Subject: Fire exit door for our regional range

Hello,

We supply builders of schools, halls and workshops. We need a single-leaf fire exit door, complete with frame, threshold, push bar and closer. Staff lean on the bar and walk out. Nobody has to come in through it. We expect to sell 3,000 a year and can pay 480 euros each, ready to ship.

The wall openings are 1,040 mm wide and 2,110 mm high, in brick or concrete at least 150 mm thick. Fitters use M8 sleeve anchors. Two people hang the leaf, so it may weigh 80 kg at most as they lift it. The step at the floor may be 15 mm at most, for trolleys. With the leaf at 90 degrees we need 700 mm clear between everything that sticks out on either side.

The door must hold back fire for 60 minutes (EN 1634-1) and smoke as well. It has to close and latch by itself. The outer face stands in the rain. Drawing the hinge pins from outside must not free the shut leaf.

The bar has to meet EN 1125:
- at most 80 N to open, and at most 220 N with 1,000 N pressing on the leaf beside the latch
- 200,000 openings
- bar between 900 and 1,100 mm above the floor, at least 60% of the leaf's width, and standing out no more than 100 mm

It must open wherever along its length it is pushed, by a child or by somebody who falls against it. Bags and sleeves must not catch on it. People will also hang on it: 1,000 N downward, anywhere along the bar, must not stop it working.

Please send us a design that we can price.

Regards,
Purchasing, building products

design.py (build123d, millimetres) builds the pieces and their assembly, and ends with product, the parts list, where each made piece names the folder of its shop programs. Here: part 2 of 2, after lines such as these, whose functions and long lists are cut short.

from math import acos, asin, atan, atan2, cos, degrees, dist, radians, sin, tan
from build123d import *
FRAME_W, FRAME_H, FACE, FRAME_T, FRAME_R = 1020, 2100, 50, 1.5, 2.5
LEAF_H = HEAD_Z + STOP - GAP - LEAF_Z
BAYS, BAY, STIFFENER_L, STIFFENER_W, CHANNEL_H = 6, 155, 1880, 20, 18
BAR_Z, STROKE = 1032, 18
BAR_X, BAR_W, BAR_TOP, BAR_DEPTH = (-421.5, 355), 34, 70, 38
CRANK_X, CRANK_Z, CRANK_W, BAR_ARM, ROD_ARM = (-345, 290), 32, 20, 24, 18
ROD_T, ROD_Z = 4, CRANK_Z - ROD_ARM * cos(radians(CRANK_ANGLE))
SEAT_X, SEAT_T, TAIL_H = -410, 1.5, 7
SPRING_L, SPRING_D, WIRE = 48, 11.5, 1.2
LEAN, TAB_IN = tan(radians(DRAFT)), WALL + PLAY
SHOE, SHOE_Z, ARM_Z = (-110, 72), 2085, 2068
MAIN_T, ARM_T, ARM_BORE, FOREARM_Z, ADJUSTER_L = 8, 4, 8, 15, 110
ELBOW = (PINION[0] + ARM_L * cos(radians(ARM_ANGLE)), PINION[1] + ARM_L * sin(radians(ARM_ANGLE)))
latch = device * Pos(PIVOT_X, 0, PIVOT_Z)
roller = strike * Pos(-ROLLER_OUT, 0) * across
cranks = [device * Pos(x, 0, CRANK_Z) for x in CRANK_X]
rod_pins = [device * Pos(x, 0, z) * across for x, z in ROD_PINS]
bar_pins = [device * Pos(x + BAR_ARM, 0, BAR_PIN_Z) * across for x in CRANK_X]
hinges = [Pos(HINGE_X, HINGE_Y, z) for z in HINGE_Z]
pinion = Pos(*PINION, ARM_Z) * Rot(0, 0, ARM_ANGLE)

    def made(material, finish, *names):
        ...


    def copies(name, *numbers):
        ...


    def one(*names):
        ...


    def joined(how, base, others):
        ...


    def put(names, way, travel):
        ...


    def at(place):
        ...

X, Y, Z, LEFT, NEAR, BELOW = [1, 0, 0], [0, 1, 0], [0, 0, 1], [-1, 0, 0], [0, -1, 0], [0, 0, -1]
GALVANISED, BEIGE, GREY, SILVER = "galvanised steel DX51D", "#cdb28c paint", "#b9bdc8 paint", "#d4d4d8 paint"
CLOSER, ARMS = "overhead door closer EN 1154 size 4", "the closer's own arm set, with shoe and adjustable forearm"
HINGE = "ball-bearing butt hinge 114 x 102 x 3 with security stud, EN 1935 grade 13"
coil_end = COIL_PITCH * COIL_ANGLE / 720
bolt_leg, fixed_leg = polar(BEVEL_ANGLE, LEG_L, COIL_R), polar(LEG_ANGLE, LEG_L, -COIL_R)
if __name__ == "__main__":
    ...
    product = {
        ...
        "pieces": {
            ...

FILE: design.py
            **made(GALVANISED, GREY, "Push skin", "Pull skin", "End channel", "Top cap"),
            **made(GALVANISED, "zinc steel", "Stiffener"),
            **made("mild steel S235", "steel", "Latch plate", "End plate", "Closer plate"),
            **made("mild steel S235", BEIGE, "Hinge plate", "Frame plate"),
            **made("mild steel S235", "zinc steel", "Action rod", "Latch housing", "End bracket"),
            **made("structural steel S355", "zinc steel", "Chassis"),
            **made("structural steel S355", SILVER, "Rail", "Push bar"),
            **made("steel DC01", SILVER, "Spring seat"),
            **made("steel DC01", "zinc steel", "Crank bracket", "Bell crank"),
            **made("cold-heading steel C10C", "zinc steel", "Crank pin", "Long pin"),
            "Drive pin": {"folder": "long_pin", "material": "cold-heading steel C10C", "finish": "zinc steel"},
            **made("stainless steel 304", "stainless steel", "Threshold", "Rating plate"),
            "Strike": {"folder": "strike", "material": "stainless steel 304", "finish": "stainless steel", "set": True},
            **made("zinc", SILVER, "Head cover", "End cap"),
            # Bolt and roller are hardened, and zinc plated with a black passivate.
            **made("alloy steel 42CrMo4", "blackened steel", "Latch bolt"),
            **made("free-cutting steel 11SMnPb30", "blackened steel", "Roller"),
            **made("stainless spring steel 301", "stainless steel", "Return spring", "Bolt spring"),
            **made("silicone", "black rubber", "Jamb seal", "Head seal", "Bottom seal"),
            **made("HDPE", "black plastic", "Glide"),
            **made("rubber CR", "black rubber", "Bumper"),
            "Wool slab": {"bought": "rock wool slab 2011 x 153 x 45, 100 kg/m3", "material": "mineral wool", "finish": "#b5a36a", "grams": 1380},
            "Closer body": {"bought": CLOSER, "finish": SILVER, "material": "aluminium A380", "grams": 1100},
            "Closer pinion": {"bought": CLOSER, "finish": "steel", "material": "steel C45", "grams": 120,
                              "threads": [{"male": False, "d": 6, "pitch": 1, "from": [0, 0, MAIN_T - 0.5], "to": [0, 0, MAIN_T - 14]}]},
            **{name: {"bought": ARMS, "finish": SILVER, "material": "mild steel S235", "grams": grams}
               for name, grams in {"Main arm": 540, "Forearm": 230, "Shoe": 80}.items()},
            # The hinge is parted at its pin to hang the leaf.
            **{name: {"bought": f"{HINGE}: {name.lower()}", "finish": "zinc steel", "material": "mild steel S235", "grams": grams}
               for name, grams in {"Frame flap": 170, "Door flap": 145, "Hinge pin": 47}.items()},
            "Needle bearing": {"bought": "drawn cup needle bearing HK0509, greased", "finish": "steel", "material": "bearing steel 100Cr6", "grams": 2},
            "Pivot bush": {"bought": "PTFE-lined steel bush ISO 3547 6 x 8 x 4", "finish": "steel", "material": "mild steel S235", "grams": 0.7},
            "Roller pin": {"bought": "hardened stainless dowel ISO 8734 5 h6 x 45", "finish": "stainless steel", "material": "stainless steel 420", "grams": 7},
            "Hole plug": {"bought": "steel snap-in hole plug 22", "finish": BEIGE, "material": "spring steel", "grams": 3, "flexible": True},
            "Hinge screw": {"bought": "countersunk screw ISO 7046 M5x8", "finish": "zinc steel", "material": "bolt steel 23MnB4", "grams": 1.6,
                            "threads": [{"male": True, "d": 5, "pitch": 0.8, "from": [0, 0, -2.7], "to": [0, 0, -8]}]},
            "Rivet": {"bought": "blind rivet ISO 15983 3.2x8", "finish": "stainless steel", "material": "stainless steel 304", "grams": 0.5},
            "Arm washer": {"bought": "large washer ISO 7093 M6", "finish": "zinc steel", "material": "mild steel S235", "grams": 3},
            # All screws have a thread-locking patch. The strike's are class 8.8, at 9 N m, so that it stays set in its slots
            **{name: {"bought": size, "finish": "zinc steel"} for name, size in {
                "Mounting screw": "ISO7045 M5x12", "Closer screw": "ISO7045 M5x16", "Frame screw": "ISO7045 M6x12", "Arm screw": "ISO4017 M6x12",
                "Cover screw": "ISO7380 M3x6", "Bracket screw": "ISO10642 M3x8", "Cap screw": "ISO10642 M3x6"}.items()},
            "Small clip": {"bought": "DIN6799 5"},
            "Rod pin": {"bought": "ISO2338 5x20"},
        },
        "bodies": {
            "frame": one("Hinge jamb"),
            "leaf": one("Push skin", "Pull skin", "Latch plate", "End plate", "Closer plate", "Rating plate", "Chassis", "Latch housing", "Bolt spring",
                        "End bracket", "Rail", "Spring seat", "Return spring", "Head cover", "End cap", "Closer body", "Bottom seal", "Top cap")
            + copies("Hinge plate", 4, 5, 6) + copies("Hinge screw", *range(13, 25)) + copies("Long pin", 3, 4) + copies("Small clip", 1, 2, 5, 6)
            + [f"{name}-{n + 1}" for name, count in {"Door flap": 3, "End channel": 2, "Stiffener": BAYS - 1, "Wool slab": BAYS, "Rivet": 2, "Crank bracket": 2,
                                                     "Bracket screw": 4, "Crank pin": 2, "Mounting screw": 8, "Cover screw": 4, "Cap screw": 2, "Closer screw": 4}.items()
               for n in range(count)],
            "bar": one("Push bar") + copies("Bumper", 1, 2) + copies("Long pin", 1, 2) + copies("Small clip", 3, 4) + copies("Glide", 1, 2, 3, 4),
            "left crank": ["Bell crank-1"],
            "right crank": ["Bell crank-2"],
            "rod": one("Action rod", "Drive pin") + copies("Rod pin", 1, 2) + ["Small clip-7"],
            "bolt": one("Latch bolt") + copies("Pivot bush", 1, 2),
            "roller": one("Roller") + copies("Needle bearing", 1, 2),
            "main arm": one("Closer pinion", "Main arm", "Arm washer", "Arm screw"),
            "forearm": one("Forearm"),
        },
        "joins": [
            # Mitres and leaf edges are arc welded, plates, anchors and top cap tack welded, stiffeners and channels spot welded.
            *joined("weld", "Hinge jamb-1", one("Head", "Floor anchor") + copies("Hinge plate", 1, 2, 3) + copies("Stirrup", 1, 2, 3, 4)),
            *joined("weld", "Latch jamb-1", one("Head", "Frame plate") + ["Floor anchor-2"] + copies("Stirrup", 5, 6, 7, 8)),
            *joined("weld", "Head-1", ["Frame plate-2"]),
            *joined("weld", "Pull skin-1", one("Push skin", "Closer plate") + copies("Hinge plate", 4, 5, 6) + copies("Stiffener", *range(1, BAYS)) + copies("End channel", 1, 2)),
            *joined("weld", "Push skin-1", one("Latch plate", "End plate") + copies("End channel", 1, 2)),
            ["Top cap-1", "End channel-2", "weld"],
            *joined("glue", "Push skin-1", copies("Stiffener", *range(1, BAYS)) + copies("Wool slab", *range(1, BAYS + 1))),
            *joined("glue", "Pull skin-1", copies("Wool slab", *range(1, BAYS + 1))),
            *joined("snap", "Hinge jamb-1", copies("Hole plug", 1, 2, 3, 4)), *joined("snap", "Latch jamb-1", copies("Hole plug", 5, 6, 7, 8)),
            *[[f"Hinge pin-{n}", f"Frame flap-{n}", "press"] for n in (1, 2, 3)],
            *joined("stake", "Rating plate-1", copies("Rivet", 1, 2)), *joined("stake", "Push skin-1", copies("Rivet", 1, 2)),
            ["Jamb seal-1", "Hinge jamb-1", "glue"], ["Jamb seal-2", "Latch jamb-1", "glue"], ["Head seal-1", "Head-1", "glue"],
            ["Bottom seal-1", "End channel-1", "glue"],
            ["Latch housing-1", "Chassis-1", "weld"], ["Spring seat-1", "Rail-1", "weld"],
            *joined("glue", "Push bar-1", copies("Bumper", 1, 2)),
            *joined("press", "Action rod-1", copies("Rod pin", 1, 2)),
            *joined("press", "Roller-1", copies("Needle bearing", 1, 2)),
            *joined("press", "Latch bolt-1", copies("Pivot bush", 1, 2)),
            # Shims beside the roller back the lugs while the pin is pressed in and staked.
            ["Roller pin-1", "Strike-1", "press"], ["Strike-1", "Roller pin-1", "stake"],
        ],

        "joints": [
            {"name": "push", "type": "slide", "on": "leaf", "moves": "bar", "at": at(bar_pins[1]), "axis": Y, "range": [0, STROKE], "after": {"door": 0}},
            # The closer's spring shuts the leaf. On site the wall or a door stop ends the swing
            {"name": "door", "type": "hinge", "on": "frame", "moves": "leaf", "at": at(hinges[1]), "axis": Z, "range": [0, 180], "after": {"push": STROKE}},
            {"name": "left crank", "type": "hinge", "on": "leaf", "moves": "left crank", "at": at(cranks[0]), "axis": Z},
            {"name": "right crank", "type": "hinge", "on": "leaf", "moves": "right crank", "at": at(cranks[1]), "axis": Z},
            {"name": "rod", "type": "hinge", "on": "right crank", "moves": "rod", "at": at(rod_pins[1]), "axis": Z},
            {"name": "bolt", "type": "hinge", "on": "leaf", "moves": "bolt", "at": at(latch), "axis": Z, "range": [0, 38]},
            {"name": "roller", "type": "hinge", "on": "frame", "moves": "roller", "at": at(roller), "axis": Z},
            {"name": "pinion", "type": "hinge", "on": "leaf", "moves": "main arm", "at": at(pinion), "axis": Z},
            {"name": "shoe", "type": "hinge", "on": "frame", "moves": "forearm", "at": [*SHOE, ARM_Z + ARM_T], "axis": Z},
        ],
        "loops": [
            {"between": ["right crank", "bar"], "type": "slot", "at": at(bar_pins[1]), "axis": Z, "along": [BAR_ARM, -STROKE / 2, 0]},
            {"between": ["left crank", "bar"], "type": "slot", "at": at(bar_pins[0]), "axis": Z, "along": [BAR_ARM, -STROKE / 2, 0]},
            {"between": ["left crank", "rod"], "at": at(rod_pins[0]), "axis": Z},
            {"between": ["main arm", "forearm"], "at": [*ELBOW, ARM_Z + MAIN_T], "axis": Z},
        ],
        "followers": [{"joint": "bolt", "between": ["Latch bolt-1", "Drive pin-1", "Roller-1"], "toward": -1}],
        "stops": [
            {"joint": "push", "at": 0, "between": ["Long pin-2", "Crank bracket-2"]},
            {"joint": "push", "at": STROKE, "between": ["Bumper-2", "Crank bracket-2"]},
        ],
        "bends": [["Bottom seal-1", "Threshold-1"]],

        "springs": [
            {"copy": "Return spring-1", "from": ["leaf", [SEAT_X, -ROD_Z, BAR_Z]], "to": ["rod", [SEAT_X + SPRING_L, -ROD_Z, BAR_Z]]},
            {"copy": "Bolt spring-1", "from": ["leaf", at(latch * Pos(fixed_leg[0], -coil_end, fixed_leg[1]))],
             "to": ["bolt", at(latch * Pos(bolt_leg[0], coil_end, bolt_leg[1]))]},
        ],
        # Frame, leaf, rail and chassis are coated once they are welded, before anything is stuck or screwed to them.
        "order": [
            {"put": one("Hinge jamb")},
            put(copies("Hinge plate", 1, 2, 3), BELOW, 1950),
            put(copies("Stirrup", 1, 2, 3, 4), BELOW, 2000),
            put(["Floor anchor-1"], BELOW, 50),
            {"group": "latch jamb", "steps": [{"put": one("Latch jamb")}, put(["Frame plate-1"], X, 60), put(copies("Stirrup", 5, 6, 7, 8), BELOW, 2000), put(["Floor anchor-2"], BELOW, 50)]},
            {"group": "head", "steps": [{"put": one("Head")}, {"put": ["Frame plate-2"], "path": [[0, -15, 0], [0, 0, 40]]}]},
            put(["@head"], Z, 60),
            put(["@latch jamb"], X, 60),
            put(copies("Hole plug", 1, 2, 3, 4), X, 10),
            put(copies("Hole plug", 5, 6, 7, 8), LEFT, 10),
            {"put": one("Threshold"), "path": [[0, 0, 15], [0, 120, 0]]},
            put(["Head seal-1"], Y, 60),
            put(copies("Jamb seal", 1, 2), Y, 60),
            put(copies("Frame flap", 1, 2, 3), X, 20),
            put(copies("Hinge screw", *range(1, 13)), X, 15),
            {"group": "leaf", "steps": [
                {"put": one("Pull skin")},
                put(copies("Hinge plate", 4, 5, 6) + one("Closer plate") + copies("Stiffener", *range(1, BAYS)), NEAR, 50),
                {"group": "push skin", "steps": [{"put": one("Push skin")}, put(one("Latch plate", "End plate"), Y, 50)]},
                put(copies("Wool slab", *range(1, BAYS + 1)), BELOW, LEAF_H),  # tucked in from the open face
                put(["@push skin"], NEAR, 50),
                put(["End channel-1"], BELOW, 25),
                put(["End channel-2"], Z, 25),
                put(one("Top cap"), Z, 25),
                put(one("Bottom seal"), BELOW, 20),
                put(one("Rating plate"), LEFT, 10),
                put(copies("Rivet", 1, 2), LEFT, 10),
                put(copies("Door flap", 1, 2, 3), LEFT, 20),
                put(copies("Hinge screw", *range(13, 25)), LEFT, 15),
                # The device is built and tried on the bench. Its pins, their slots and the bolt's window are greased with lithium grease.
                {"group": "device", "steps": [
                    {"put": one("Rail")},
                    put(one("Spring seat"), LEFT, 30),
                    {"group": "linkage", "steps": [
                        {"put": one("Action rod")},
                        put(copies("Bell crank", 1, 2), NEAR, 50),
                        put(copies("Rod pin", 1, 2), Z, 25),  # pressed flush in a fixture that centres the rod; the brackets then shut them in
                        put(copies("Crank bracket", 1, 2), Y, 60),
                        put(copies("Crank pin", 1, 2), Z, 35),
                        put(copies("Small clip", 1, 2), LEFT, 25),
                        put(one("Return spring"), LEFT, 60),
                        {"group": "bar", "steps": [{"put": one("Push bar")}, put(copies("Bumper", 1, 2), Y, 45)]},
                        put(["@bar"], NEAR, 45),
                        put(copies("Long pin", 1, 2), Z, 45),
                        put(copies("Small clip", 3, 4), Y, 50),
                        put(copies("Glide", 1, 2), BELOW, 10),  # stuck with grease until the rail shuts them in
                        put(copies("Glide", 3, 4), Z, 10)]},
                    put(["@linkage"], X, 820),
                    {"group": "chassis", "steps": [{"put": one("Chassis")}, put(one("Latch housing"), NEAR, 30)]},
                    put(["@chassis"], Y, 70),
                    put(one("End bracket"), Y, 25),
                    put(copies("Bracket screw", 1, 2, 3, 4), Y, 15),
                    {"group": "bolt", "steps": [{"put": one("Latch bolt")}, put(["Pivot bush-1"], BELOW, 10), put(["Pivot bush-2"], Z, 10), put(one("Bolt spring"), LEFT, 50)]},
                    put(["@bolt"], X, 50),
                    put(copies("Long pin", 3, 4) + one("Drive pin"), Z, 45),
                    put(copies("Small clip", 5, 6), NEAR, 20),
                    put(["Small clip-7"], X, 20)]},
                put(["@device"], NEAR, 20),
                put(copies("Mounting screw", *range(1, 9)), NEAR, 80),
                put(one("Head cover", "End cap"), NEAR, 80),
                put(copies("Cover screw", 1, 2), [-1, -LEAN, 0], 15),
                put(copies("Cover screw", 3, 4), [1, -LEAN, 0], 15),
                put(["Cap screw-1"], [0, -LEAN, 1], 15),
                put(["Cap screw-2"], [0, -LEAN, -1], 15)]},
            {"put": ["@leaf"], "turn": {"at": at(hinges[1]), "axis": Z, "angle": 90}, "path": [[30, 0, 0], [0, 100, 0]]},
            put(copies("Hinge pin", 1, 2, 3), Z, 125),
            {"group": "roller", "steps": [{"put": one("Roller")}, put(["Needle bearing-1"], BELOW, 12), put(["Needle bearing-2"], Z, 12)]},
            {"group": "strike", "steps": [{"put": one("Strike")}, put(["@roller"], LEFT, 20), put(one("Roller pin"), Z, 75)]},
            {"put": ["@strike"], "path": [[0, 6, 0], [0, 0, 150], [0, -80, 0]]},
            put(copies("Frame screw", 1, 2), LEFT, 13),
            put(one("Closer body", "Closer pinion"), Y, 30),
            put(copies("Closer screw", 1, 2, 3, 4), Y, 70),
            put(one("Main arm", "Forearm", "Shoe"), Z, 40),
            put(copies("Frame screw", 3, 4), Y, 20),
            put(one("Arm washer"), Z, 40),
            put(one("Arm screw"), Z, 40),
        ],
        "show": [
            {"move": {"push": STROKE, "door": 0}, "seconds": 1},
            {"move": {"door": 85}, "seconds": 2},
            {"move": {"push": 0, "door": 85}, "seconds": 0.5},
            {"move": {"door": 3}, "seconds": 2},
            {"move": {"door": 0}, "seconds": 1},
        ],
        "carries": [{"on": ["Push skin-1"], "newtons": 1000, "way": Y}],
        "spec": {"size": [FRAME_W, None, FRAME_H],
                 "work": [{"drive": "push", "by": "hand", "out": "bolt", "travel": 35}],
                 "loads": [{"joint": "push", "newtons": 220},
                           {"on": "Push bar-1", "newtons": 1000, "way": BELOW, "at": [sum(BAR_X) / 2, 10 - BAR_TOP, BAR_Z + BAR_W / 2]}]},
        "stands": False,
        # The builder's anchors hold the frame by its stirrups and floor anchors, and his three screws the threshold
        "mounted": one("Hinge jamb", "Latch jamb", "Threshold"),
    }
